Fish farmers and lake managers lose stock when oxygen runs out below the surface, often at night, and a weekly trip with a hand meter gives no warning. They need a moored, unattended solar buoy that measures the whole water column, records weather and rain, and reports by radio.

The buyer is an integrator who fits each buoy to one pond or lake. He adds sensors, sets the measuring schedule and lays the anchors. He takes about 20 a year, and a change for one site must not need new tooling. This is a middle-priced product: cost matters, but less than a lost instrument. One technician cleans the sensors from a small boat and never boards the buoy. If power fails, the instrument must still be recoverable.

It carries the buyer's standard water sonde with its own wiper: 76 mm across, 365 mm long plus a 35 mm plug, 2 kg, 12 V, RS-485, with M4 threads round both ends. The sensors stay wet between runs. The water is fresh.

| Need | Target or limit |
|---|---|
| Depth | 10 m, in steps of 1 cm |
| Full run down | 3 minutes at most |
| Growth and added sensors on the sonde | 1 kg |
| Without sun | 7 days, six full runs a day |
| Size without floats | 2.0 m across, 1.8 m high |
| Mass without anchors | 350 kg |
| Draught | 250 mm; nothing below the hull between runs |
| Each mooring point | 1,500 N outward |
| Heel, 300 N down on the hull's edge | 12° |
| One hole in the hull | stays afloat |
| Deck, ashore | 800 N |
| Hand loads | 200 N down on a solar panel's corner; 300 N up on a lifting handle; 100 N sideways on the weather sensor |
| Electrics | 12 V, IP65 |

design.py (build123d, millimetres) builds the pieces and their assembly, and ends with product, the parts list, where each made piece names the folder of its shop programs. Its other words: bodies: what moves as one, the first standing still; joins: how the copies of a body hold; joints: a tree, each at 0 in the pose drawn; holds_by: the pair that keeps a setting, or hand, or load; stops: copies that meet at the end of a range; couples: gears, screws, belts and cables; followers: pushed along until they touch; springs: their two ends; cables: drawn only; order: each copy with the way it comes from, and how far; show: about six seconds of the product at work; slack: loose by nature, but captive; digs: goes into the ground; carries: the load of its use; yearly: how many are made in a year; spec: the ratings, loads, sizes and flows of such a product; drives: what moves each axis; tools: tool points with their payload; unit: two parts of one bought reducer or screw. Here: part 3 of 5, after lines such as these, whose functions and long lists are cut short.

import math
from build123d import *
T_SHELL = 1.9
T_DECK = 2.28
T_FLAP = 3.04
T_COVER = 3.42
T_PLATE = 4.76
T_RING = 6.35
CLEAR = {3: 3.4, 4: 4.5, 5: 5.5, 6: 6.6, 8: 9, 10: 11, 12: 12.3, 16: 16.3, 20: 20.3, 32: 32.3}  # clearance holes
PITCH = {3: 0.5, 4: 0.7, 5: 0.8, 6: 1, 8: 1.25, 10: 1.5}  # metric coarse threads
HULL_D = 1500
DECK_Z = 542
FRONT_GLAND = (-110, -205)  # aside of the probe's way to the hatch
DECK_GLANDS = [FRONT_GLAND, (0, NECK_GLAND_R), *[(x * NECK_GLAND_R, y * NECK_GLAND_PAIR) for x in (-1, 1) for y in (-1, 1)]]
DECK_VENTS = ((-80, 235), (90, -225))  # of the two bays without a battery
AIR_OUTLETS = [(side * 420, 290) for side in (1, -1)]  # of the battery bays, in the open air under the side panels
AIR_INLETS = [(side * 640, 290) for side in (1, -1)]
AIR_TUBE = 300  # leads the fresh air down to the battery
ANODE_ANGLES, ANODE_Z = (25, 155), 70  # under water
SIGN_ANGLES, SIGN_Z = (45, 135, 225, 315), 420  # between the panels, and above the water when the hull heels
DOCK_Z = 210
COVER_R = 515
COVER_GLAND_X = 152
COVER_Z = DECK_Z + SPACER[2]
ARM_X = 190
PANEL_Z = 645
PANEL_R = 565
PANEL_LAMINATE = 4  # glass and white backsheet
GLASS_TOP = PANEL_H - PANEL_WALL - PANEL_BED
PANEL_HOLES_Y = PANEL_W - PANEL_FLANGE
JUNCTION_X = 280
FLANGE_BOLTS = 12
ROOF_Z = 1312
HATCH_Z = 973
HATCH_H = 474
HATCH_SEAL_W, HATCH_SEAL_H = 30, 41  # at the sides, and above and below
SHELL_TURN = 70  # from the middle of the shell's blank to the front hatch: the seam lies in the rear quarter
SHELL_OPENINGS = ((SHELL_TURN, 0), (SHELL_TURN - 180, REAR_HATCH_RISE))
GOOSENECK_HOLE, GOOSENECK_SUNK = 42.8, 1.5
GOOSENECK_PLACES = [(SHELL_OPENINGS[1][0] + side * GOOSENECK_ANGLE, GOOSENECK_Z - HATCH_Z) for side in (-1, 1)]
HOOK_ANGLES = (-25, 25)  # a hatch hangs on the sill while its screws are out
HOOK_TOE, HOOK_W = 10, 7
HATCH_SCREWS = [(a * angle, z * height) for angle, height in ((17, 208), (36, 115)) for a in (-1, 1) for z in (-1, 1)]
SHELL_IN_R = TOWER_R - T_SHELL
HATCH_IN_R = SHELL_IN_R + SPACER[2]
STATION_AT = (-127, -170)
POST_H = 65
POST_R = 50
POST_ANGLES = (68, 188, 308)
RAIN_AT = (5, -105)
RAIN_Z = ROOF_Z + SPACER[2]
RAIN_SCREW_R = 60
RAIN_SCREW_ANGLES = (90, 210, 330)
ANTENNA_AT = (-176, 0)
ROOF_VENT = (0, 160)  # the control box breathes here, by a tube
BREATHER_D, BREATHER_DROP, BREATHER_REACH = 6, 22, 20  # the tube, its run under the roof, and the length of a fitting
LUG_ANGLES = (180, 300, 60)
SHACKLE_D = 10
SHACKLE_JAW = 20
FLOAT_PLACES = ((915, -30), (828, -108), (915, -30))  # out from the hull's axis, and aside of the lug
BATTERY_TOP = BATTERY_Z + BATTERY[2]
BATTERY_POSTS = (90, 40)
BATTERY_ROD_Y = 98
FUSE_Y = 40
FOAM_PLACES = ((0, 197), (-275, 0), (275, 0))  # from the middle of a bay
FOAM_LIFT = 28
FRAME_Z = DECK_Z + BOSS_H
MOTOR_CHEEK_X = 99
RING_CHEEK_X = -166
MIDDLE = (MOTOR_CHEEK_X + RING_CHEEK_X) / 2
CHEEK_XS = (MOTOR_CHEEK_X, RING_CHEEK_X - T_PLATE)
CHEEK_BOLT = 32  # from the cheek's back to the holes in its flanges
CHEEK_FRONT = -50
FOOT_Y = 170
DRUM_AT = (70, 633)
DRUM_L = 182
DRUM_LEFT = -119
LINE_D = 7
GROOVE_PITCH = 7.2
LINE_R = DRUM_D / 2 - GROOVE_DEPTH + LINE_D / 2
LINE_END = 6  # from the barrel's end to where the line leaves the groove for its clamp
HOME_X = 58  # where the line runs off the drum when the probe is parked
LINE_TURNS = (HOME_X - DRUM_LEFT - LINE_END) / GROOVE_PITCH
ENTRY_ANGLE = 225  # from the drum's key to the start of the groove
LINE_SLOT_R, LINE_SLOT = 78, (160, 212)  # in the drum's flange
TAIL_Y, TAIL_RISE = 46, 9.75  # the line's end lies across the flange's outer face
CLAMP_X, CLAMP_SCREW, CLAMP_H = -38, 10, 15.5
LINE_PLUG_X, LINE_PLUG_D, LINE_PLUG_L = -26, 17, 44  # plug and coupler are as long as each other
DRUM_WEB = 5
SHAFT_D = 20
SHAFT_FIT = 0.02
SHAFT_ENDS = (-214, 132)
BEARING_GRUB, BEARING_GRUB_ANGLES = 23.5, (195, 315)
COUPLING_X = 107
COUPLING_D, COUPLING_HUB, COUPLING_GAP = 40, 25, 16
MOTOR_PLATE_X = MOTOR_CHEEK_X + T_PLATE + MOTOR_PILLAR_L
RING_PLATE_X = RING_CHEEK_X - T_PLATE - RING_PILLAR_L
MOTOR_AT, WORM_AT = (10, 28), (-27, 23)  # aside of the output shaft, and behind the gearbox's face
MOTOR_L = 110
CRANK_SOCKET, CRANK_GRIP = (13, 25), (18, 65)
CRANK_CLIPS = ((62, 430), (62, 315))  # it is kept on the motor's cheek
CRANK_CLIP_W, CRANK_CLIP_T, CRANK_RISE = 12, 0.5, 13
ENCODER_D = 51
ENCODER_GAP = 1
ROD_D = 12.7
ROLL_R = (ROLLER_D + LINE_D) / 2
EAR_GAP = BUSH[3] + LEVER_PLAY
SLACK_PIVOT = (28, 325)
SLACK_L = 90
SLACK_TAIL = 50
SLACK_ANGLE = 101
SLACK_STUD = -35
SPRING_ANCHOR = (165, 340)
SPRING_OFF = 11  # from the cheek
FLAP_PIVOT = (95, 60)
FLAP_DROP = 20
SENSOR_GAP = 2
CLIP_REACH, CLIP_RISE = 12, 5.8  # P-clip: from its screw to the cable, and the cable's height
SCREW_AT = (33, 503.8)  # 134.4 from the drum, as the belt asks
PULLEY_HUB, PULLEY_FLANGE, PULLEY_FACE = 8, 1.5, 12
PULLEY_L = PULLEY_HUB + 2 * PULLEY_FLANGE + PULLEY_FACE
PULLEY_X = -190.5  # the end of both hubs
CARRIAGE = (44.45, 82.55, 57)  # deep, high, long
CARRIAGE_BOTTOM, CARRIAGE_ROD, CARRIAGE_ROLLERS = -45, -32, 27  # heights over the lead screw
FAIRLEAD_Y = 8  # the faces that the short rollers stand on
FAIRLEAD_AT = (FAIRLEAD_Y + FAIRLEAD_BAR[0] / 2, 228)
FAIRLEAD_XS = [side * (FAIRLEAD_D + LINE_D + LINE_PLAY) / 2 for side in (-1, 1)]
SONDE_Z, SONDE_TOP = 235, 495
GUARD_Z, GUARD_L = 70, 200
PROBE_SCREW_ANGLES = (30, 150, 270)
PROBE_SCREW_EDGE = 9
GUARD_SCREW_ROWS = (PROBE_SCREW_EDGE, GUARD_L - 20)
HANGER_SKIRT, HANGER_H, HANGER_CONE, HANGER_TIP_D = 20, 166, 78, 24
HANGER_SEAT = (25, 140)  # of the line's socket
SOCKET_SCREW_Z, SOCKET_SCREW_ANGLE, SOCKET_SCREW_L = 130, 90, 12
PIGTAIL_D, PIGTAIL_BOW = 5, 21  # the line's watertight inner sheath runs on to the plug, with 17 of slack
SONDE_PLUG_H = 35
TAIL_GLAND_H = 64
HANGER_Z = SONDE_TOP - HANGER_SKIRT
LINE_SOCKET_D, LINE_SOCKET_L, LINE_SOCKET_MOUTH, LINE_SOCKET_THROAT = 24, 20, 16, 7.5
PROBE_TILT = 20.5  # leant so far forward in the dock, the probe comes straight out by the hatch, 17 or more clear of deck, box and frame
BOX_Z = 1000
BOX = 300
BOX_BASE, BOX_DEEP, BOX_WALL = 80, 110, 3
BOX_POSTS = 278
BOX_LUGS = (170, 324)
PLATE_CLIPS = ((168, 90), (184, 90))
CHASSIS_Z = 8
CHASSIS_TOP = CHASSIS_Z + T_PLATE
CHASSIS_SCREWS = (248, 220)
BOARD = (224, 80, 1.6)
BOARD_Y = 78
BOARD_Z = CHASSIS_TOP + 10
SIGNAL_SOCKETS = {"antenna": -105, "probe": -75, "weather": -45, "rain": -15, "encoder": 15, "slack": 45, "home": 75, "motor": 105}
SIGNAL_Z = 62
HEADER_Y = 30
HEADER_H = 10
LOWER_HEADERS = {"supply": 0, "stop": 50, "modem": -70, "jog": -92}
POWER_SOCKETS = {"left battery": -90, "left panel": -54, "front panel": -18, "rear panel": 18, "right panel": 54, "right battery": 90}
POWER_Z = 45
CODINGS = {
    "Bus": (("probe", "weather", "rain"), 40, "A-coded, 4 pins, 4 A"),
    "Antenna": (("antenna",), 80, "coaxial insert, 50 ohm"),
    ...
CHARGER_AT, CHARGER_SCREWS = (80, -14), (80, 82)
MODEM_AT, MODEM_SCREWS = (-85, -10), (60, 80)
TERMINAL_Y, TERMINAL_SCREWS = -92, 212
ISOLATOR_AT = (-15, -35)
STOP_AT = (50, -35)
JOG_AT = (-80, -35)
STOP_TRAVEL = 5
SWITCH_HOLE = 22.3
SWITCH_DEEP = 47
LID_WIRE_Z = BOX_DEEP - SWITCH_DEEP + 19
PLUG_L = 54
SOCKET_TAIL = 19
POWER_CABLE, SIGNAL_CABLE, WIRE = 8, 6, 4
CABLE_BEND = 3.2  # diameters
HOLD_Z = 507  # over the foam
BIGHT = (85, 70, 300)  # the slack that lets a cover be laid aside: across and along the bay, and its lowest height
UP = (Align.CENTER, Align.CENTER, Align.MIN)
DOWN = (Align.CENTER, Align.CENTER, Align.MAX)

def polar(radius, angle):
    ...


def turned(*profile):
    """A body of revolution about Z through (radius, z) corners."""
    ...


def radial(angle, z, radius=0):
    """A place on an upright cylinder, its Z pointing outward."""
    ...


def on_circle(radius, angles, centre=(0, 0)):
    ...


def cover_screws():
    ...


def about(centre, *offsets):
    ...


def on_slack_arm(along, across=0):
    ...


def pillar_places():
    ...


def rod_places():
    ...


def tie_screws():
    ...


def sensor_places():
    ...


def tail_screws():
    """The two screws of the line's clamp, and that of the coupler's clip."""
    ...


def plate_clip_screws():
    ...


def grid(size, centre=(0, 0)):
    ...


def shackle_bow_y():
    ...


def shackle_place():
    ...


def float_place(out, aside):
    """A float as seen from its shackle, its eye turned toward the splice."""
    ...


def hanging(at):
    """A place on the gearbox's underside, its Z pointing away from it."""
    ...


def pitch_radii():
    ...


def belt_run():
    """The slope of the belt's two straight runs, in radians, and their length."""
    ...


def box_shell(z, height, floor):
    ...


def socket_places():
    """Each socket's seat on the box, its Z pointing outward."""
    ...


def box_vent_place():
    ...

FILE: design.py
def make_box():
    with BuildPart() as box:
        add(box_shell(0, BOX_BASE, BOX_WALL))
        with BuildSketch():  # wall lugs
            with GridLocations(BOX_LUGS[0], 0, 2, 1):
                SlotCenterToCenter(BOX_LUGS[1], 18, rotation=90)
            with GridLocations(*BOX_LUGS, 2, 2):
                Circle(CLEAR[5] / 2, mode=Mode.SUBTRACT)
        extrude(amount=BOX_WALL)
        with Locations((0, 0, CHASSIS_Z)), GridLocations(*CHASSIS_SCREWS, 2, 2):
            Cylinder(6, CHASSIS_Z, align=DOWN)
            Cylinder(2, 6.5, align=DOWN, mode=Mode.SUBTRACT)
        with Locations((0, 0, BOX_BASE)), GridLocations(BOX_POSTS, BOX_POSTS, 2, 2):
            Cylinder(2, 14, align=DOWN, mode=Mode.SUBTRACT)
        with Locations(*socket_places().values()):
            Cylinder(CLEAR[16] / 2, BOX_WALL, align=DOWN, mode=Mode.SUBTRACT)
        with Locations(box_vent_place()):
            Cylinder(CLEAR[12] / 2, BOX_WALL, align=DOWN, mode=Mode.SUBTRACT)
    return box.part


def make_box_lid():
    with BuildPart() as lid:
        add(box_shell(BOX_BASE, BOX_DEEP - BOX_BASE, -BOX_WALL))
        with Locations((0, 0, BOX_DEEP)):
            with GridLocations(BOX_POSTS, BOX_POSTS, 2, 2):
                CounterBoreHole(CLEAR[4] / 2, 4.5, BOX_DEEP - BOX_BASE - 6)
            with Locations(ISOLATOR_AT, STOP_AT, JOG_AT):
                Hole(SWITCH_HOLE / 2)
    return lid.part


def footed_case(size, screws):
    with BuildPart() as case:
        with BuildSketch():
            RectangleRounded(size[0], screws[1] + 10, 4)
            with GridLocations(*screws, 2, 2):
                Circle(CLEAR[4] / 2, mode=Mode.SUBTRACT)
        extrude(amount=3)
        with BuildSketch():
            RectangleRounded(size[0], size[1], 4)
        extrude(amount=size[2])
        fillet(case.edges().group_by(Axis.Z)[-1], 2)
    return case.part

def make_charger():
    with BuildPart() as charger:
        add(footed_case((100, 70, 36), CHARGER_SCREWS))
        with Locations((-43, 0, 36)), GridLocations(0, 11, 1, 6):  # terminal screws
            Cylinder(3, 6, align=DOWN, mode=Mode.SUBTRACT)
        with Locations((10, 0, 36)), GridLocations(8, 0, 8, 1):  # cooling ribs
            Box(3, 60, 4, align=UP)
    return charger.part


def make_modem():
    with BuildPart() as modem:
        add(footed_case((80, 68, 26), MODEM_SCREWS))
        with Locations((15, 22, 26)):
            Box(20, 9, 4, align=UP)
        with Locations((-25, 22, 26)):
            Cylinder(4, 4, align=UP)
    return modem.part


def make_terminal_row():
    with BuildPart() as row:
        Box(TERMINAL_SCREWS + 12, 35, 1.5, align=UP)
        with GridLocations(TERMINAL_SCREWS, 0, 2, 1):
            Hole(CLEAR[4] / 2)
        with Locations((0, 0, 1.5)):
            Box(198, 40, 42, align=UP)
        with Locations((0, 0, 43.5)):
            with GridLocations(9, 0, 21, 1):
                Box(0.6, 40, 4, align=DOWN, mode=Mode.SUBTRACT)
            with GridLocations(9, 22, 22, 2):
                Box(5, 5, 5, align=DOWN, mode=Mode.SUBTRACT)
    return row.part


def make_standoff():
    with BuildPart() as post:
        with BuildSketch():
            RegularPolygon(2.75, 6, major_radius=False)
        extrude(amount=BOARD_Z - CHASSIS_TOP)
        Cylinder(1.5, 6, align=DOWN)
        with Locations((0, 0, BOARD_Z - CHASSIS_TOP)):
            Cylinder(1.5, 7, align=DOWN, mode=Mode.SUBTRACT)
    return post.part


def make_switch_body():
    with BuildPart() as body:
        add(turned((0, -5.5), (6.6, -5.5), (6.6, -7.5), (6.05, -7.5), (6.05, -13), (11, -13), (11, 0), (14.75, 0), (14.75, 10), (13.5, 11), (6.15, 11), (6.15, 8), (9.15, 8), (9.15, -STOP_TRAVEL), (0, -STOP_TRAVEL)))
    return body.part


def make_switch_contacts():
    """Its slit collar snaps into the switch's body."""
    with BuildPart() as contacts:
        add(turned((5, -13), (6, -13), (6, -7.5), (6.45, -7.5), (5.8, -5.8), (5, -5.8)))
        with PolarLocations(0, 2, angular_range=180):
            Box(14, 4, 26, mode=Mode.SUBTRACT)
        with Locations((0, 0, -13)):
            Box(30, 30, 6, align=DOWN)
        with Locations((0, 0, -19)), GridLocations(14, 0, 2, 1):
            Box(13.6, 38, SWITCH_DEEP - 19, align=DOWN)
    return contacts.part


def make_stop_head():
    with BuildPart() as head:
        add(turned((0, 0), (9, 0), (9, 8), (6, 8), (6, 20), (15, 20), (15, 33), (0, 33)))
        fillet(head.edges().group_by(Axis.Z)[-1], 7)
    return head.part


def make_switch_knob():
    with BuildPart() as knob:
        add(turned((0, -STOP_TRAVEL), (9, -STOP_TRAVEL), (9, 7.9), (6, 7.9), (6, 11.2), (14, 11.2), (14, 15), (0, 15)))
        with BuildSketch(Plane.XY.offset(15)):
            SlotOverall(40, 9, rotation=90)
        extrude(amount=16)
    return knob.part


def key_places(kind, radius):
    return [Rot(0, 0, angle) * Pos(0, radius) for angle in (0, CODINGS[kind][1])]


def coded_socket(kind):
    with BuildPart() as socket:
        add(turned((0, -SOCKET_TAIL), (4, -SOCKET_TAIL), (4, -15), (8, -15), (8, 0), (10, 0), (10, 3.5), (9.5, 4), (6, 4), (6, -5), (4.2, -5), (4.2, 3.5), (0, 3.5)))
        with Locations((0, 0, -5)), Locations(*key_places(kind, 4.2)):  # keyways
            Box(1.2, 1.6, 9, align=UP, mode=Mode.SUBTRACT)
    return socket.part


def coded_plug(kind):
    with BuildPart() as plug:
        add(turned((4.35, -4.5), (5.6, -4.5), (6, -4.1), (6, 4), (10, 4), (10, 12), (9, 12), (9.5, 14), (9.5, 40), (8, 42), (6, PLUG_L), (0, PLUG_L), (0, 4), (4.35, 4)))
        with Locations((0, 0, -4.5)), Locations(*key_places(kind, 4.2)):  # keys
            Box(0.9, 1.2, 8.5, align=UP)
    return plug.part


# Places

FLIP = Rot(180, 0, 0)
BAYS = [Rot(0, 0, 90 * k) * Pos(0, -COVER_R) for k in range(4)]  # front, right, rear, left
BAY_HANDS = (-1, -1, 1, 1)  # the side of each cover's gland
BATTERY_BAYS = BAYS[1::2]
PANELS = [bay * Pos(0, COVER_R - PANEL_R, PANEL_Z) * Rot(0, 0, 90 + 90 * hand) for bay, hand in zip(BAYS, BAY_HANDS)]
COVER_GLANDS = [bay * Pos(hand * COVER_GLAND_X, 0, COVER_Z) for bay, hand in zip(BAYS, BAY_HANDS)]
BATTERY_RODS = [bay * Pos(0, side * BATTERY_ROD_Y) for bay in BATTERY_BAYS for side in (-1, 1)]
FEET = [Pos(x + CHEEK_BOLT, side * FOOT_Y) for x in CHEEK_XS for side in (-1, 1)]
SHELL = Pos(0, 0, HATCH_Z) * Rot(0, 0, -90 - SHELL_TURN)
HATCHES = [SHELL * Rot(0, 0, angle) * Pos(0, 0, z) for angle, z in SHELL_OPENINGS]  # front, rear
GOOSENECKS = [SHELL * radial(angle, z, SHELL_IN_R - GOOSENECK_SUNK) for angle, z in GOOSENECK_PLACES]
LUGS = [Rot(0, 0, angle) for angle in LUG_ANGLES]
SHACKLES = [lug * shackle_place() for lug in LUGS]
FLOATS = [shackle * float_place(*place) for shackle, place in zip(SHACKLES, FLOAT_PLACES)]
LANYARDS = ["Lanyard-1", "Lanyard aside-1", "Lanyard-2"]
ROOF_UNDER = ROOF_Z - T_DECK
COVER_HOLES = [bay * Pos(*at) for bay in BAYS for at in cover_screws()]
HATCH_HOLES = [place * radial(angle, z) for place in HATCHES for angle, z in HATCH_SCREWS]
POSTS = [Pos(*at) for at in on_circle(POST_R, POST_ANGLES, STATION_AT)]
RAIN_HOLES = [Pos(*at) for at in on_circle(RAIN_SCREW_R, RAIN_SCREW_ANGLES, RAIN_AT)]
SEALED_M6 = [hole * Pos(0, 0, COVER_Z + T_COVER) for hole in COVER_HOLES] + [hole * Pos(0, 0, HATCH_IN_R + T_SHELL) for hole in HATCH_HOLES]
SEALED_M5 = [post * Pos(0, 0, ROOF_UNDER) * FLIP for post in POSTS]
HOOKS = [place * Rot(0, 0, angle) * Pos(HATCH_IN_R, T_FLAP / 2, HATCH_SEAL_H - HATCH_H / 2) * Rot(90, 0, 0) for place in HATCHES for angle in HOOK_ANGLES]
ANODE_BOSSES = [radial(angle, ANODE_Z, HULL_D / 2) for angle in ANODE_ANGLES]
SIGNS = [Rot(0, 0, angle) * Pos(0, 0, SIGN_Z) for angle in SIGN_ANGLES]


def winch(at, x):
    """A place of the cheeks' drawing, moved along the winch's axis."""
    return Pos(0, 0, FRAME_Z) * Plane.YZ.location * Pos(*at, x)


def heading(start, start_r, end, end_r):
    """The direction of the line between two rollers; it passes one of positive radius anticlockwise."""
    return math.degrees(math.atan2(end[1] - start[1], end[0] - start[0]) - math.asin((end_r - start_r) / math.dist(start, end)))


SLACK_ROLLER_AT = on_slack_arm(SLACK_L)
LEAVES_DRUM = heading(DRUM_AT, LINE_R, SLACK_ROLLER_AT, ROLL_R) - 90
DRUM = winch(DRUM_AT, 0) * Rot(0, 0, LEAVES_DRUM - 360 * LINE_TURNS - ENTRY_ANGLE)
BARREL = DRUM * Rot(0, 0, ENTRY_ANGLE) * Pos(0, 0, DRUM_LEFT)
DRUM_ENDS = [Pos(0, 0, DRUM_LEFT + DRUM_L) * FLIP, Pos(0, 0, DRUM_LEFT)]
TAIL_SEATS = [DRUM * Pos(*at, DRUM_LEFT - DRUM_WEB) * Rot(0, 180, 0) for at in tail_screws()]
TAIL_Z = DRUM_LEFT - DRUM_WEB - TAIL_RISE
LINE_PLUG = DRUM * Pos(LINE_PLUG_X, TAIL_Y, TAIL_Z) * Rot(0, 90, 0)
OUTSIDE = [Pos(0, 0, MOTOR_CHEEK_X + T_PLATE), Pos(0, 0, RING_CHEEK_X - T_PLATE) * FLIP]  # the cheeks' faces, motor side first
INSIDE = [Pos(0, 0, MOTOR_CHEEK_X) * FLIP, Pos(0, 0, RING_CHEEK_X)]
PILLARS = about(DRUM_AT, *pillar_places())
ENCODER_RING = DRUM * OUTSIDE[1] * Pos(0, 0, 1)
READER = winch(DRUM_AT, RING_CHEEK_X - T_PLATE) * Rot(0, 180, 0)
HUBS = [DRUM * Pos(0, 0, COUPLING_X), DRUM * Pos(0, 0, COUPLING_X + 2 * COUPLING_HUB + COUPLING_GAP) * FLIP]
GEARBOX = winch(DRUM_AT, MOTOR_PLATE_X + T_PLATE)
WORM = GEARBOX * hanging(WORM_AT)
CRANK_SEATS = [winch(at, 0) * OUTSIDE[0] for at in CRANK_CLIPS]
CRANK = CRANK_SEATS[0] * Pos(0, CRANK_CLIP_W / 2 + CRANK_SOCKET[1], CRANK_RISE) * Rot(-90, 0, 0)
SLIP_RING = winch(DRUM_AT, RING_PLATE_X - T_PLATE) * FLIP
BELT_ANGLE = math.degrees(math.atan2(SCREW_AT[1] - DRUM_AT[1], SCREW_AT[0] - DRUM_AT[0]))
BELT = winch(DRUM_AT, PULLEY_X - PULLEY_L + PULLEY_FLANGE + PULLEY_FACE / 2) * Rot(0, 0, BELT_ANGLE)
PULLEYS = [winch(at, PULLEY_X) * Rot(0, 0, BELT_ANGLE + 90 - math.degrees(belt_run()[0] - behind)) * FLIP  # each turned so that the belt's teeth lie in its grooves
           for at, behind in ((DRUM_AT, 0), (SCREW_AT, belt_run()[1] / pitch_radii()[1]))]
PULLEY_GRUBS = [place * radial(angle, PULLEY_HUB / 2, r + 6) for place, r in zip(PULLEYS, ((SHAFT_D - SHAFT_FIT) / 2, ROD_D / 2)) for angle in (0, 90)]
LEVEL_WIND = winch(SCREW_AT, HOME_X)
FAIRLEADS = [Pos(x + aside, FAIRLEAD_Y, FRAME_Z + height) * Rot(90, 0, 0) for x, height in ((HOME_X, SCREW_AT[1] + CARRIAGE_ROLLERS), (0, FAIRLEAD_AT[1])) for aside in FAIRLEAD_XS]
BUSHES = [*[winch(at, 0) * face * Pos(0, 0, EAR_GAP) for at in (SLACK_PIVOT, FLAP_PIVOT) for face in INSIDE], *[winch(SCREW_AT, 0) * face * FLIP for face in INSIDE],
          *[LEVEL_WIND * Pos(0, CARRIAGE_ROD) * turn * Pos(0, 0, -CARRIAGE[2] / 2) for turn in (FLIP, Location())]]
SLACK_ARM = Pos(winch(SLACK_PIVOT, MIDDLE).position) * Rot(SLACK_ANGLE - 90, 0, 0) * Pos(0, 0, -SLACK_TAIL)
FLAP = Pos(winch(FLAP_PIVOT, MIDDLE).position) * Pos(0, 0, -FLAP_DROP)
SPRING_HOOKS = [winch(at, RING_CHEEK_X + SPRING_OFF).position for at in (SPRING_ANCHOR, on_slack_arm(SLACK_STUD))]
SPRING = Plane(SPRING_HOOKS[0], z_dir=SPRING_HOOKS[1] - SPRING_HOOKS[0]).offset(2).location
SWITCHES = [winch(at, MOTOR_CHEEK_X - EAR_GAP + SENSOR_GAP) for at in sensor_places()]
LINE_SOCKET_Z = HANGER_Z + HANGER_SEAT[1] + 0.3 * (HANGER_SEAT[0] - LINE_SOCKET_D) - LINE_SOCKET_L
SOCKET_SCREW = radial(SOCKET_SCREW_ANGLE, HANGER_Z + SOCKET_SCREW_Z, LINE_SOCKET_D / 2 + SOCKET_SCREW_L)
PROBE_SCREW_ROWS = (*[GUARD_Z + z for z in GUARD_SCREW_ROWS], HANGER_Z + PROBE_SCREW_EDGE)
CONTROL = Pos(0, CHEEK_FRONT - T_PLATE, BOX_Z) * Rot(90, 0, 0)
PLATE_CLIP_SEATS = [CONTROL * Pos(*at, -T_PLATE) * turn for at, turn in zip(plate_clip_screws(), (Rot(0, 180, 0), FLIP))]
SOCKETS = {name: CONTROL * place for name, place in socket_places().items()}
CODED = {kind: [SOCKETS[name] for name in names] for kind, (names, _, _) in CODINGS.items()}
LID_SWITCHES = [CONTROL * Pos(*at, BOX_DEEP) for at in (ISOLATOR_AT, STOP_AT, JOG_AT)]
VENTS = [*[Pos(*at, DECK_Z) for at in DECK_VENTS], Pos(*ROOF_VENT, ROOF_Z)]
BREATHER_NIPPLE = CONTROL * box_vent_place()
BREATHER_ELBOW = Pos(*ROOF_VENT, ROOF_UNDER) * FLIP


def xyz(place):
    return [round(c, 4) for c in (place.position if isinstance(place, Location) else Vector(place))]


def way(place, local=(0, 0, 1)):
    return xyz((place * Pos(*local)).position - place.position)


# Cables


def lead(d, *corners, body="hull", finish="black rubber"):
    """A cable that runs straight from corner to corner and rounds each one; body is one name, or one for each corner."""
    corners, bodies = [Vector(xyz(corner)) for corner in corners], [body] * len(corners) if isinstance(body, str) else body
    ways = [(b - a).normalized() for a, b in zip(corners, corners[1:])]
    through = [(bodies[0], corners[0], ways[0])]
    for on, corner, before, after in zip(bodies[1:], corners[1:], ways, ways[1:]):
        leg = CABLE_BEND * d * math.tan(math.radians(before.get_angle(after)) / 2)
        through += [(on, corner - before * leg, before), (on, corner + after * leg, after)]
    through.append((bodies[-1], corners[-1], ways[-1]))
    return {"d": d, "finish": finish, "through": [[on, xyz(point), xyz(direction)] for on, point, direction in through]}


def plugged(name, z):
    """The last two corners of a lead that reaches its plug from the height z."""
    end = xyz(SOCKETS[name] * Pos(0, 0, PLUG_L))
    return (*end[:2], z), end


def risen(gland, z):
    """From the hold up through a deck gland."""
    return (*DECK_GLANDS[gland], HOLD_Z), (*DECK_GLANDS[gland], z)


def panel_lead(bay, gland, name, z, *detour):
    outlet = GLASS_TOP - PANEL_LAMINATE - 9
    over_gland = COVER_GLANDS[bay] * Pos(0, 0, 70)
    bight = [BAYS[bay] * Pos(BAY_HANDS[bay] * BIGHT[0], y, height) for y, height in ((0, HOLD_Z), (0, BIGHT[2]), BIGHT[1:], (BIGHT[1], HOLD_Z))]
    return lead(POWER_CABLE, PANELS[bay] * Pos(42 - JUNCTION_X, 0, outlet), PANELS[bay] * Pos(-ARM_X, 0, outlet), over_gland, (*xyz(over_gland)[:2], HOLD_Z),
                *bight, *risen(gland, z), *[(*corner, z) for corner in detour], *plugged(name, z))


def battery_lead(bay, gland, name, z, *detour):
    fuse = BAYS[bay] * Pos(0, FUSE_Y, BATTERY_TOP + T_RING + 34)
    return lead(POWER_CABLE, fuse, (*xyz(fuse)[:2], HOLD_Z), *risen(gland, z), *[(*corner, z) for corner in detour], *plugged(name, z))


def switch_lead(switch, name, z):
    _, y, height = xyz(SWITCHES[switch])
    x, behind = PLATE_CLIPS[switch][0], CHEEK_FRONT + CLIP_RISE
    return lead(SIGNAL_CABLE, SWITCHES[switch] * Pos(0, 0, 48), (x, y, height), (x, behind, height + 100), (x, behind, z), *plugged(name, z))


def drop_lead(start, name, z, *detour):
    return lead(SIGNAL_CABLE, start, *[(*corner, z) for corner in (start[:2], *detour)], *plugged(name, z))


def box_wire(*corners, d=WIRE, finish="grey plastic"):
    return lead(d, *[CONTROL * Pos(*corner) for corner in corners], finish=finish)


def lid_wire(terminal, *corners):
    """From a terminal on the chassis up under the lid, and along it to the isolator."""
    return box_wire(terminal, *[(*at, LID_WIRE_Z) for at in (terminal[:2], *corners)], d=5, finish="red plastic")


def on_line(body, place, direction):
    return [body, xyz(place), way(place, direction)]


def rotor_lead():
    """From the slip ring's rotor along the shaft's bore, out by its slot, and round to the coupler on the drum's flange."""
    end = LINE_PLUG_X + 2 * LINE_PLUG_L
    corners = ((0, 0, SHAFT_ENDS[0] - 1), (0, 0, TAIL_Z), (end + 14, 0, TAIL_Z), (end + 14, TAIL_Y, TAIL_Z), (end, TAIL_Y, TAIL_Z))
    return lead(WIRE, *[DRUM * Pos(*corner) for corner in corners], body="drum")


def wound_line():
    """From its plug through the clamp and the flange's slot, and round the groove."""
    tail = [on_line("drum", DRUM * Pos(x, TAIL_Y, TAIL_Z), (-1, 0, 0)) for x in (LINE_PLUG_X, CLAMP_X - 8)]
    slot = [on_line("drum", DRUM * Rot(0, 0, angle) * Pos(LINE_SLOT_R, 0, DRUM_LEFT + z), (0, 1, 0.22)) for angle, z in ((LINE_SLOT[0], -11), (LINE_SLOT[1] - 20, 0))]
    helix = [BARREL * Rot(0, 0, 45 * k) * Pos(LINE_R, 0, LINE_END + k * GROOVE_PITCH / 8) for k in range(round(8 * LINE_TURNS) + 1)]
    return {"d": LINE_D, "finish": "black rubber", "through": tail + slot + [on_line("drum", place, (0, 1, GROOVE_PITCH / (2 * math.pi * LINE_R))) for place in helix]}


def running_line():
    """From the drum through the level wind and over the slack roller to the fairlead."""
    drum, slack = (Vector(*about(at, polar(r, angle))[0]) for at, r, angle in ((DRUM_AT, LINE_R, LEAVES_DRUM), (SLACK_ROLLER_AT, ROLL_R, 180)))
    upper, lower = SCREW_AT[1] + CARRIAGE_ROLLERS, FAIRLEAD_AT[1]
    wind = drum + (slack - drum) * ((drum.Y - upper) / (drum.Y - slack.Y))
    corners = ((drum, HOME_X), (wind, HOME_X), (slack, HOME_X * (slack.Y - lower) / (upper - lower)), (Vector(0, lower), 0))
    return lead(LINE_D, *[winch((at.X, at.Y), x) for at, x in corners], body=("carriage", "carriage", "slack arm", "hull"))


def hanging_line():
    """From the fairlead down between the guide rollers, and into its socket in the hanger."""
    heights = (("hull", FRAME_Z + FAIRLEAD_AT[1]), ("probe", HANGER_Z + HANGER_H + TAIL_GLAND_H), ("probe", LINE_SOCKET_Z + LINE_SOCKET_L), ("probe", LINE_SOCKET_Z))
    return {"d": LINE_D, "finish": "black rubber", "through": [[body, [0, 0, z], [0, 0, -1]] for body, z in heights]}


def pigtail():
    """From the socket to the sonde's plug in a bow, so that cores and plug carry nothing."""
    plug = SONDE_TOP + SONDE_PLUG_H
    bow = [(x * PIGTAIL_BOW, 0, (LINE_SOCKET_Z + plug) / 2 + z * PIGTAIL_BOW) for x, z in ((0, 1), (1, 0.5), (1, -0.5), (0, -1))]
    return lead(PIGTAIL_D, (0, 0, LINE_SOCKET_Z), *bow, (0, 0, plug), body="probe")


def breather_tube():
    """From the control box up and over the winch to the membrane vent in the roof."""
    start, end = xyz(BREATHER_NIPPLE * Pos(0, 0, BREATHER_REACH)), xyz(BREATHER_ELBOW * Pos(BREATHER_REACH, 0, BREATHER_DROP))
    x = start[0] + 35
    return lead(BREATHER_D, start, (x, *start[1:]), (x, start[1], end[2]), (x - 60, *end[1:]), end, finish="blue plastic")


def mousing(k):
    """The wire that locks a shackle's pin: through its eye and round the leg beside it."""
    eye, leg = SHACKLE_JAW / 2 + SHACKLE_D + 8, shackle_bow_y()
    corners = ((0, eye, 3), (0, eye, -14), (7, leg + 6, -14), (7, leg - 7, -14), (-7, leg - 7, -14), (-7, leg + 6, -14), (-10, eye, -8), (-10, eye, 7), (0, eye, 7), (0, eye, 2))
    return lead(0.8, *[SHACKLES[k - 1] * Pos(*corner) for corner in corners], body=f"shackle {k}", finish=STEEL)


def cables():
    top, (high, mid, low) = BOX_Z + BOX / 2 + PLUG_L, (BOX_Z - BOX / 2 - PLUG_L - drop for drop in (28, 40, 52))
    motor, reader, slip = (xyz(place) for place in (GEARBOX * hanging(MOTOR_AT) * Pos(0, 0, MOTOR_L), READER * Pos(ENCODER_D / 2 + ENCODER_GAP + 29, 0, 5), SLIP_RING * Pos(-24, 0, 14)))
    tail, header, lower, flat = BOX / 2 - SOCKET_TAIL, BOARD_Z + BOARD[2] + HEADER_H, BOARD_Y - HEADER_Y, CHASSIS_TOP + 20
    row, row_top, charger, charger_top = TERMINAL_Y + 20, CHASSIS_TOP + 43.5, CHARGER_AT[0] - 50, CHASSIS_TOP + 36
    (isolator_x, isolator_y), (modem_x, modem_y), modem_top = ISOLATOR_AT, MODEM_AT, CHASSIS_TOP + 30
    return [
        rotor_lead(),
        wound_line(),
        running_line(),
        hanging_line(),
        pigtail(),
        breather_tube(),
        *[mousing(k) for k in (1, 2, 3)],
        # The power leads come to their plugs from the sides, and leave the probe's way to the hatch free
        panel_lead(0, 0, "front panel", low, (FRONT_GLAND[0], -100)),
        panel_lead(1, 4, "right panel", mid),
        panel_lead(2, 1, "rear panel", low, (140, 220), (140, -100)),
        panel_lead(3, 2, "left panel", mid),
        battery_lead(1, 5, "right battery", high),
        battery_lead(3, 3, "left battery", high, (-210, -100)),
        *[lead(5, *[bay * Pos(side * x, FUSE_Y, BATTERY_TOP + 11) for x in (BATTERY_POSTS[0] - 11, 15)], finish=finish)
          for bay in BATTERY_BAYS for side, finish in ((1, "red plastic"), (-1, "black plastic"))],
        lead(SIGNAL_CABLE, motor, (*motor[:2], motor[2] - 30), (250, 0, motor[2] - 30), (250, 0, top + 58), *plugged("motor", top + 58)),  # round the crank's stem
        lead(SIGNAL_CABLE, reader, (reader[0], -75, reader[2]), (reader[0], -75, top + 36), (SIGNAL_SOCKETS["encoder"], -75, top + 36), *plugged("encoder", top + 36)),
        lead(SIGNAL_CABLE, slip, (slip[0], -40, slip[2]), (slip[0], -40, top + 52), *plugged("probe", top + 52)),
        switch_lead(0, "slack", top + 40),
        switch_lead(1, "home", top + 26),
        drop_lead((*STATION_AT, ROOF_Z + POST_H - 16), "weather", top + 66),
        drop_lead((*RAIN_AT, RAIN_Z - 12), "rain", top + 76, (30, -165), (-30, -165)),
        drop_lead((*ANTENNA_AT, ROOF_Z - 12), "antenna", top + 74),
        *[box_wire((x, tail, SIGNAL_Z), (x, BOARD_Y + HEADER_Y, SIGNAL_Z), (x, BOARD_Y + HEADER_Y, header)) for name, x in SIGNAL_SOCKETS.items() if name != "antenna"],
        box_wire((SIGNAL_SOCKETS["antenna"], tail, SIGNAL_Z), (modem_x - 25, modem_y + 22, SIGNAL_Z), (modem_x - 25, modem_y + 22, modem_top), d=3, finish="black plastic"),
        *[box_wire((x, -tail, POWER_Z), (x, TERMINAL_Y - 20, POWER_Z), d=5) for x in POWER_SOCKETS.values()],
        box_wire((10, row, flat), (10, CHARGER_AT[1] - 22, flat), (charger, CHARGER_AT[1] - 22, flat), d=5, finish="black plastic"),  # the common minus
        # The lid's leads lie in bights, so that it can be taken off: the panels' plus to the isolator's left pole and on to the charger, the batteries' by its right pole, and those of stop button and jog switch
        lid_wire((-90, TERMINAL_Y, row_top), (-90, -126), (isolator_x - 7, -126), (isolator_x - 7, isolator_y - 19)),
        lid_wire((charger + 7, CHARGER_AT[1] + 5.5, charger_top), (123, CHARGER_AT[1] + 5.5), (123, 47), (isolator_x - 7, 47), (isolator_x - 7, isolator_y + 19)),
        lid_wire((90, TERMINAL_Y, row_top), (90, -126), (isolator_x + 7, -126), (isolator_x + 7, isolator_y - 19)),
        lid_wire((charger + 7, CHARGER_AT[1] + 16.5, charger_top), (110, CHARGER_AT[1] + 16.5), (110, 36), (isolator_x + 7, 36), (isolator_x + 7, isolator_y + 19)),
        *[box_wire(*[(*at, LID_WIRE_Z - 10) for at in ((x + side * 13.8, y), (side * 125, y), (side * 125, lower), (LOWER_HEADERS[name], lower))], (LOWER_HEADERS[name], lower, header))
          for name, (x, y), side in (("stop", STOP_AT, 1), ("jog", JOG_AT, -1))],
        box_wire((charger, CHARGER_AT[1] + 22, flat), *[(LOWER_HEADERS["supply"], y, z) for y, z in ((CHARGER_AT[1] + 22, flat), (CHARGER_AT[1] + 22, SIGNAL_Z), (lower, SIGNAL_Z), (lower, header))]),
        box_wire(*[(LOWER_HEADERS["modem"], y, z) for y, z in ((modem_y + 22, modem_top), (modem_y + 22, SIGNAL_Z), (lower, SIGNAL_Z), (lower, header))]),
    ]


# The order of assembly

ABOVE, BELOW, RIGHT, LEFT, FRONT, BACK = [0, 0, 1], [0, 0, -1], [1, 0, 0], [-1, 0, 0], [0, -1, 0], [0, 1, 0]
SWITCH_NAMES = ("Isolator", "Stop button", "Jog switch")


def copies(name, last, first=1):
    return [f"{name}-{k}" for k in range(first, last + 1)]


def put(what, side=None, travel=None):
    step = {"put": [what] if isinstance(what, str) else what}
    return {**step, "from": side, "travel": travel} if side else step


def each(name, places, travel, first=1, local=(0, 0, 1)):
    """One step for each copy, along its own axis."""
    return [put(f"{name}-{k}", way(place, local), travel) for k, place in enumerate(places, first)]


def group(name, *steps):
    return {"group": name, "steps": list(steps)}


def by_path(copy, *moves):
    return {"put": [copy], "path": [xyz(move) for move in moves]}


def through_bay(copy, lift, across):
    """In by a deck opening, then across and onto its place."""
    return by_path(copy, (0, 0, lift), across, (0, 0, 700))


def hull_steps():
    nut_bays, sides = (0, 2, 3, 3, 1, 1), [bay.position for bay in BATTERY_BAYS]
    return [
        group("well", put("Well-1"), put("Dock plate-1", BELOW, 200)),
        put("Bottom-1"), put("Well mouth-1", ABOVE, 70), put("@well", ABOVE, 80), put(copies("Bulkhead", 4), ABOVE, 560),
        put(copies("Battery tray", 2) + copies("Boss", 4), ABOVE, 560), put("Hull side-1", BACK, 800), put("Hull side-2", FRONT, 800),
        group("deck", put("Deck-1"), put(copies("Cover rim", 4), BELOW, 20), put(copies("Boss", 8, 5), ABOVE, 30), put("Neck-1", ABOVE, 40), put("Neck flange-1", ABOVE, 20)),
        put("@deck", ABOVE, 40), *each("Lug pad", LUGS, 30, local=(1, 0, 0)), *each("Mooring lug", LUGS, 30, local=(1, 0, 0)), *each("Boss", ANODE_BOSSES, 30, 9),
        *each("Anode", ANODE_BOSSES, 30), *each("Anode bolt", ANODE_BOSSES, 50), put("Dock ring-1", ABOVE, 480), put(copies("Dock washer", 3), ABOVE, 420), put(copies("Dock screw", 3), ABOVE, 420),
        put(copies("Gland M16", 6) + copies("Vent", 2), ABOVE, 120), put(copies("Air outlet", 2) + copies("Air inlet", 2), ABOVE, AIR_TUBE + 100),
        *[through_bay(f"Gland nut M16-{k + 1}", -25, BAYS[bay].position - DECK_GLANDS[k]) for k, bay in enumerate(nut_bays)],
        through_bay("Vent nut-1", -25, BAYS[2].position - DECK_VENTS[0]), through_bay("Vent nut-2", -25, BAYS[0].position - DECK_VENTS[1]),
        *[through_bay(f"Air nut-{k}", lift, bay - at) for k, (at, bay, lift) in enumerate(zip(AIR_OUTLETS + AIR_INLETS, 2 * sides, (-25, -25, -AIR_TUBE - 10, -AIR_TUBE - 10)), 1)],
        *[through_bay(f"Buoyancy block-{3 * k + n}", FOAM_LIFT, way(bay, (-0.88 * x, -y, 0))) for k, bay in enumerate(BAYS) for n, (x, y) in enumerate(FOAM_PLACES, 1)],
        put(copies("Battery", 2), ABOVE, 700), put(copies("Battery rod", 4), ABOVE, 700), put(copies("Battery bar", 2), ABOVE, 500), put(copies("Battery nut", 4), ABOVE, 500),
        put(copies("Fuse holder", 2), ABOVE, 500), put(copies("Fuse screw", 2), ABOVE, 500),
    ]


def probe_steps():
    """The probe goes in last, by the hatch, the way it comes out for cleaning and calibration."""
    rows, along = [[radial(angle, z) for angle in PROBE_SCREW_ANGLES] for z in PROBE_SCREW_ROWS], Vector(way(Rot(PROBE_TILT, 0, 0)))
    return [
        group("hanger", put("Probe hanger-1"), put("Line socket-1", BELOW, 150), put("Socket set screw-1", way(SOCKET_SCREW), 40), put("Tail gland-1", ABOVE, 20)),
        group("probe", put(["Sonde-1", "Sonde sensors-1", "Wiper shaft-1"]), put(["Wiper brush-1", "Wiper blade-1"], BELOW, 25), put("Brush set screw-1", LEFT, 45),
              put("Probe guard-1", BELOW, 200), *each("Probe screw", rows[1], 30, 4),
              put("Probe weight-1", BELOW, 30), *each("Probe screw", rows[0], 30), put("@hanger", ABOVE, 70), *each("Probe screw", rows[2], 30, 7)),
        {**by_path("@probe", along * 1450), "turn": {"at": [0, 0, DOCK_Z], "axis": RIGHT, "angle": PROBE_TILT}},
    ]


def bearing_steps(n, out, inward):
    return [put([f"Bearing housing-{n}", f"Bearing outer ring-{n}", f"Bearing inner ring-{n}"], inward, 60),
            put(copies("Bearing bolt", 4 * n, 4 * n - 3), inward, 60), put(copies("Bearing nut", 4 * n, 4 * n - 3), out, 60), put(f"Bush-{4 + n}", inward, 40)]


def fairlead_steps(first):
    return [put(copies("Fairlead roller", first + 1, first), FRONT, 20), put(copies("Roller screw", first + 1, first), FRONT, 60)]

def winch_steps():
    grubs, ties = [DRUM * face * radial(angle, 0) for face in INSIDE for angle in BEARING_GRUB_ANGLES], len(tie_screws())
    return [
        group("drum", put("Drum shaft-1"), put("Key-1", way(DRUM, (1, 0, 0)), 20), put("Drum flange-1", RIGHT, 160), put("Drum barrel-1", LEFT, 300), put(copies("Drum screw", 4), RIGHT, 150)),
        group("coupler", put("Line coupler-1"), put("Coupler clip-1", way(LINE_PLUG), 40), put("Line plug-1", way(LINE_PLUG, (0, 0, -1)), 20)),
        group("whole drum", put("@drum"), put("Drum flange-2", LEFT, 130), put(copies("Drum screw", 8, 5), LEFT, 120), put("Line clamp-1", LEFT, 120), put(copies("Clamp screw", 2), LEFT, 120),
              put("@coupler", LEFT, 120), put("Clip screw-1", LEFT, 120), put("Rotor sleeve-1", LEFT, 20)),
        group("slack roller", put("Slack axle-1"), put("Slack roller-1", RIGHT, 280)),
        group("slack arm", put("Slack arm-1"), put("Bush-1", RIGHT, 20), put("Bush-2", LEFT, 20), put("Arm stud-1", LEFT, 30),
              put("Counterweight-1", way(SLACK_ARM, (0, 0, -1)), 20), put(copies("Weight screw", 2), way(SLACK_ARM), 180),
              put("@slack roller", way(SLACK_ARM), 60), put("Axle screw-1", RIGHT, 20), put("Axle screw-2", LEFT, 20)),
        group("flap", put("Home flap-1"), put("Bush-3", RIGHT, 20), put("Bush-4", LEFT, 20), by_path("Flap stud-1", (-15, 0, 0), (0, 0, 40)), by_path("Flap stud-2", (15, 0, 0), (0, 0, 40))),
        group("level wind", put("Carriage-1"), put("Bush-7", RIGHT, 20), put("Bush-8", LEFT, 20), put(["Lead screw-1", "Lead nut-1"], LEFT, 90), put("Nut set screw-1", BACK, 20), *fairlead_steps(1)),
        group("fairlead", put("Fairlead bar-1"), *fairlead_steps(3)),
        group("motor cheek", put("Cheek-1"), *bearing_steps(1, RIGHT, LEFT), put(copies("Motor pillar", 4), RIGHT, 60), put(copies("Pillar screw", 4), LEFT, 60),
              put(copies("Proximity switch", 2), RIGHT, 130), put(copies("Switch lock nut", 2), RIGHT, 130), put(copies("Crank clip", 2), RIGHT, 130), put(copies("Clip screw", 5, 4), RIGHT, 130)),
        group("gear motor", put("Motor plate-1"), put(["Gearbox-1", "Winch motor-1", "Gearbox shaft-1", "Worm shaft-1"], RIGHT, 40), put(copies("Motor screw", 4), LEFT, 60),
              put("Coupling motor hub-1", LEFT, 40), put("Coupling set screw-2", way(HUBS[1], (-1, 0, 0)), 170)),
        group("winch", put("Cheek-2"), put("Spring stud-1", LEFT, 30), *bearing_steps(2, LEFT, RIGHT), put(copies("Ring pillar", 2), LEFT, 60), put(copies("Pillar screw", 6, 5), RIGHT, 80),
              put([*copies("Tie rod", len(rod_places())), "@fairlead"], RIGHT, 60), put(copies("Tie screw", 2 * ties, ties + 1), LEFT, 70), put(copies("Guide roller", 2), RIGHT, 280),
              put("@slack arm", RIGHT, 280), put("@flap", RIGHT, 280), put("Slack spring-1", BACK, 250), put("@level wind", RIGHT, 330),
              put(["@whole drum", *copies("Keeper roller", 2)], RIGHT, 330), put("@motor cheek", RIGHT, 90), put(copies("Tie screw", ties), RIGHT, 140), *each("Bearing set screw", grubs, 15),
              put("Key-2", way(DRUM, (1, 0, 0)), 15), put("Coupling drum hub-1", RIGHT, 80), put("Coupling set screw-1", way(HUBS[0], (-1, 0, 0)), 20), put("Coupling spider-1", RIGHT, 60),
              put("@gear motor", RIGHT, 60), put(copies("Pillar screw", 10, 7), RIGHT, 90),
              put("Encoder ring-1", LEFT, 60), *each("Encoder set screw", [ENCODER_RING * radial(angle, 0) for angle in (135, 225)], 20), put("Encoder reader-1", LEFT, 60), put(copies("Reader screw", 2), LEFT, 60),
              put(["Drum pulley-1", "Screw pulley-1"], LEFT, 40), {"put": ["Belt-1"], "in_place": "wound"}, *each("Pulley set screw", PULLEY_GRUBS, 15),
              put("Ring plate-1", LEFT, 20), put(copies("Pillar screw", 12, 11), LEFT, 30), put(["Slip ring stator-1", "Slip ring rotor-1"], LEFT, 40), put(copies("Slip ring screw", 3), LEFT, 40)),
        put("@winch", ABOVE, 300), *[by_path(f"Frame bolt-{k}", (0, 0, 100), (0, 4 * foot.position.Y, 0)) for k, foot in enumerate(FEET, 1)], put("Crank-1", RIGHT, 150),
    ]


def connector(kind, part):
    return part.capitalize() if kind == "Bus" else f"{kind} {part}"


def connector_steps(part, travel):
    return [step for kind, places in CODED.items() for step in each(connector(kind, part), places, travel)]


def control_steps():
    return [
        group("lid", put("Box lid-1"), put(["Isolator body-1", "Isolator knob-1"], FRONT, 30), put(["Stop button body-1", "Stop button head-1"], FRONT, 60),
              put(["Jog switch body-1", "Jog switch knob-1"], FRONT, 60), put(copies("Switch nut", 3), BACK, 40), put([f"{name} contacts-1" for name in SWITCH_NAMES], BACK, 40)),
        group("chassis", put("Chassis-1"), put(["Charger-1", "Modem-1", "Terminal row-1", *copies("Standoff", 8)], FRONT, 30), put(copies("Unit screw", 6), FRONT, 60),
              put("Controller board-1", FRONT, 50), put(copies("Board screw", 8), FRONT, 50)),
        group("box", put("Box-1"), put("@chassis", FRONT, 90), put(copies("Chassis screw", 4), FRONT, 90), *connector_steps("socket", 30),
              *[by_path(f"Socket nut-{k}", way(place, (0, 0, -17)), (0, -70, 0)) for k, place in enumerate(SOCKETS.values(), 1)],
              put("Breather nipple-1", RIGHT, 40), by_path("Vent nut-3", (-8, 0, 0), (0, -60, 0)), put("@lid", FRONT, 40), put(copies("Lid screw", 4), FRONT, 90)),
        group("plate", put("Equipment plate-1"), put(copies("Box nut", 4), BACK, 20), put(copies("Cable clip", 2), BACK, 20), put(copies("Clip screw", 3, 2), BACK, 30)),
        put("@plate", FRONT, 700), put(copies("Plate screw", 4), FRONT, 700),
        *[by_path(f"Plate nut-{k}", (0, 12, 0), (700, 0, 0)) for k in (1, 2)],
        *[by_path(f"Plate nut-{k}", (0, 12, 0), (0, 0, lift), (0, -700, 0)) for k, lift in ((3, -40), (4, 40))],
        put("@box", FRONT, 700), put(copies("Box washer", 4), FRONT, 700), put(copies("Box screw", 4), FRONT, 700), *connector_steps("plug", 20),
    ]


def bonded_seals(d, last, first=1):
    return copies(f"Seal ring M{d}", last, first) + copies(f"Seal lip M{d}", last, first)


def hatch_steps(k, side):
    """A hatch is lowered onto its sill clear of the gasket, and then pushed home."""
    out = Vector(side)
    return [group(f"hatch {k}", put(f"Hatch-{k}"), put(copies("Hatch hook", 2 * k, 2 * k - 1), xyz(-out), 60)), by_path(f"@hatch {k}", out * 3, (0, 0, HOOK_TOE + 1), out * 600)]


def outside_steps():
    rain = ["Rain gauge base-1", "Rain gauge lid-1", "Rain gauge dome-1"]
    return [
        group("station", put("Weather station-1"), put(copies("Station post", 3), BELOW, 30)),
        group("tower", put("Tower shell-1"), by_path("Hatch frame-1", (0, 80, 0), (0, 0, 700)), by_path("Hatch frame-2", (0, -80, 0), (0, 0, 700)), *each("Gooseneck", GOOSENECKS, 30),
              put("Tower flange-1", BELOW, 20), put("Roof-1", ABOVE, 20), put(copies("Handle", 4), ABOVE, 720), put(copies("Handle screw", 8), ABOVE, 720),
              put(["Gland M20-5", "Antenna-1", "Vent-3", *copies("Air outlet", 4, 3)], ABOVE, 30), put(["Gland nut M20-5", "Antenna nut-1", "Breather elbow-1", *copies("Air nut", 6, 5)], BELOW, 720),
              put("@station", ABOVE, 80), put(bonded_seals(5, 3), BELOW, 720), put(copies("Post screw", 3), BELOW, 720),
              put("Gauge gasket-1", ABOVE, 250), put(copies("Gasket spacer", 51, 49), ABOVE, 250), put(rain, ABOVE, 250), put(copies("Gauge screw", 3), BELOW, 720)),
        put("Tower gasket-1", ABOVE, 680), put(copies("Foot spacer", FLANGE_BOLTS), ABOVE, 680),
        put("@tower", ABOVE, 680), put(copies("Tower bolt", FLANGE_BOLTS), ABOVE, 950),
        *[group(f"cover {k}", put(cover), put(f"Gland M20-{k}", ABOVE, 120), put(f"Gland nut M20-{k}", BELOW, 20)) for k, cover in enumerate(copies("Deck cover", 2) + copies("Deck cover mirrored", 2), 1)],
        put(copies("Cover gasket", 4), ABOVE, 1000), put(copies("Gasket spacer", 32), ABOVE, 1000), *[put(f"@cover {k}", ABOVE, 1000) for k in range(1, 5)],
        put(bonded_seals(6, 32), ABOVE, 1000), put(copies("Cover bolt", 32), ABOVE, 1000),
        *[put([f"Panel {part}-{k}" for part in ("frame", "seal", "glass", "cells", "ribbons", "junction box")], ABOVE, 950) for k in range(1, 5)],
        *[by_path(f"Panel bolt-{4 * k + n}", (0, 0, -20), way(place, (3 * x, 0, 0))) for k, place in enumerate(PANELS) for n, (x, y) in enumerate(grid((2 * ARM_X, PANEL_HOLES_Y)), 1)],
        put("Hatch gasket-1", FRONT, 600), put("Hatch gasket-2", BACK, 600), *each("Gasket spacer", HATCH_HOLES, 600, 33), *probe_steps(), *hatch_steps(1, FRONT), *hatch_steps(2, BACK),
        *[put(bonded_seals(6, k, k), way(hole), 600) for k, hole in enumerate(HATCH_HOLES, 33)], *each("Hatch screw", HATCH_HOLES, 600),
        *each("Warning sign", SIGNS, 30, local=(1, 0, 0)),
        *each("Shackle", SHACKLES, 80, local=(0, 0, -1)), *each("Shackle pin", SHACKLES, 60, local=(0, 1, 0)), *each("Float", FLOATS, 300, local=(0, 0, -1)),
        {"put": LANYARDS, "in_place": "tied"},
    ]


# Pieces

YELLOW, STEEL = "#e0c400 paint", "stainless steel"
S235, S355, ALU, ALU_BAR, A4, POM = "mild steel S235", "structural steel S355", "aluminium 5052-H32", "aluminium 6061-T6", "stainless steel 316", "acetal (POM)"
MADE = [
    (S235, YELLOW, ["Bottom", "Hull side", "Well", "Bulkhead", "Deck", "Cover rim", "Neck", "Neck flange", "Battery tray", "Lug pad", "Mooring lug", "Dock plate",
                    "Tower flange", "Tower shell", "Hatch frame", "Hatch", "Hatch hook", "Roof"]),
    (S355, YELLOW, ["Deck cover", "Deck cover mirrored"]),
    ("steel DC01", YELLOW, ["Well mouth"]),
    ("foam", "black rubber", ["Cover gasket", "Tower gasket", "Hatch gasket", "Gauge gasket"]),
    (S235, "zinc steel", ["Battery bar"]),
    (ALU, "aluminium", ["Cheek", "Motor plate", "Ring plate", "Equipment plate", "Chassis"]),
    (ALU_BAR, "aluminium", ["Motor pillar", "Ring pillar", "Drum flange", "Carriage", "Fairlead bar"]),
    (A4, STEEL, ["Tie rod", "Slack axle", "Drum shaft", "Slack arm", "Counterweight", "Home flap", "Probe weight", "Line socket"]),
    ("stainless steel 304", STEEL, ["Slack spring"]),
    (POM, "white plastic", ["Station post", "Drum barrel", "Guide roller", "Slack roller", "Keeper roller", "Fairlead roller", "Bush", "Dock ring"]),
    (POM, "black plastic", ["Probe guard", "Probe hanger"]),
    ("FR4", "green plastic", ["Controller board"]),
]
STANDARD = {
    "ISO4762 M3x6": ["Board screw"], "ISO4762 M3x12": ["Reader screw"], "ISO4762 M4x8": ["Slip ring screw", "Unit screw"], "ISO4762 M4x10": ["Chassis screw"], "ISO4762 M4x16": ["Lid screw"],
    "ISO4762 M4x20": ["Clamp screw"], "ISO4762 M5x10": ["Fuse screw"], "ISO4762 M5x16": ["Post screw"], "ISO4762 M5x12": ["Gauge screw", "Motor screw", "Box screw"],
    "ISO4762 M6x12": ["Handle screw", "Axle screw", "Weight screw"], "ISO4762 M6x16": ["Tie screw", "Pillar screw"], "ISO4762 M6x20": ["Plate screw", "Dock screw"], "ISO4762 M10x25": ["Bearing bolt"],
    "ISO10642 M4x14": ["Probe screw"], "ISO10642 M5x16": ["Drum screw"], "ISO7380 M4x6": ["Clip screw"],
    "ISO4026 M3x4": ["Brush set screw"], "ISO4026 M4x6": ["Encoder set screw", "Pulley set screw"], "ISO4026 M4x12": ["Socket set screw"], "ISO4026 M5x10": ["Coupling set screw"],
    "ISO4026 M6x6": ["Bearing set screw", "Nut set screw"],
    "CLINCH M5": ["Box nut"], "ISO7040 M6": ["Plate nut"], "ISO7040 M8": ["Battery nut"], "ISO7040 M10": ["Bearing nut"], "ISO7089 M5": ["Box washer"],
    "ROD M8x230": ["Battery rod"],
}


def thread(male, d, pitch, start, end, place=Location()):
    return {"male": male, "d": d, "pitch": pitch, "from": xyz(place * Pos(0, 0, start)), "to": xyz(place * Pos(0, 0, end))}


def tapped(d, start, end, places):
    return [thread(False, d, PITCH[d], start, end, place if isinstance(place, Location) else Pos(*place)) for place in places]


def bought(name, material, finish, grams, *threads):
    return {"bought": name, "material": material, "finish": finish, "grams": grams, **({"threads": list(threads)} if threads else {})}
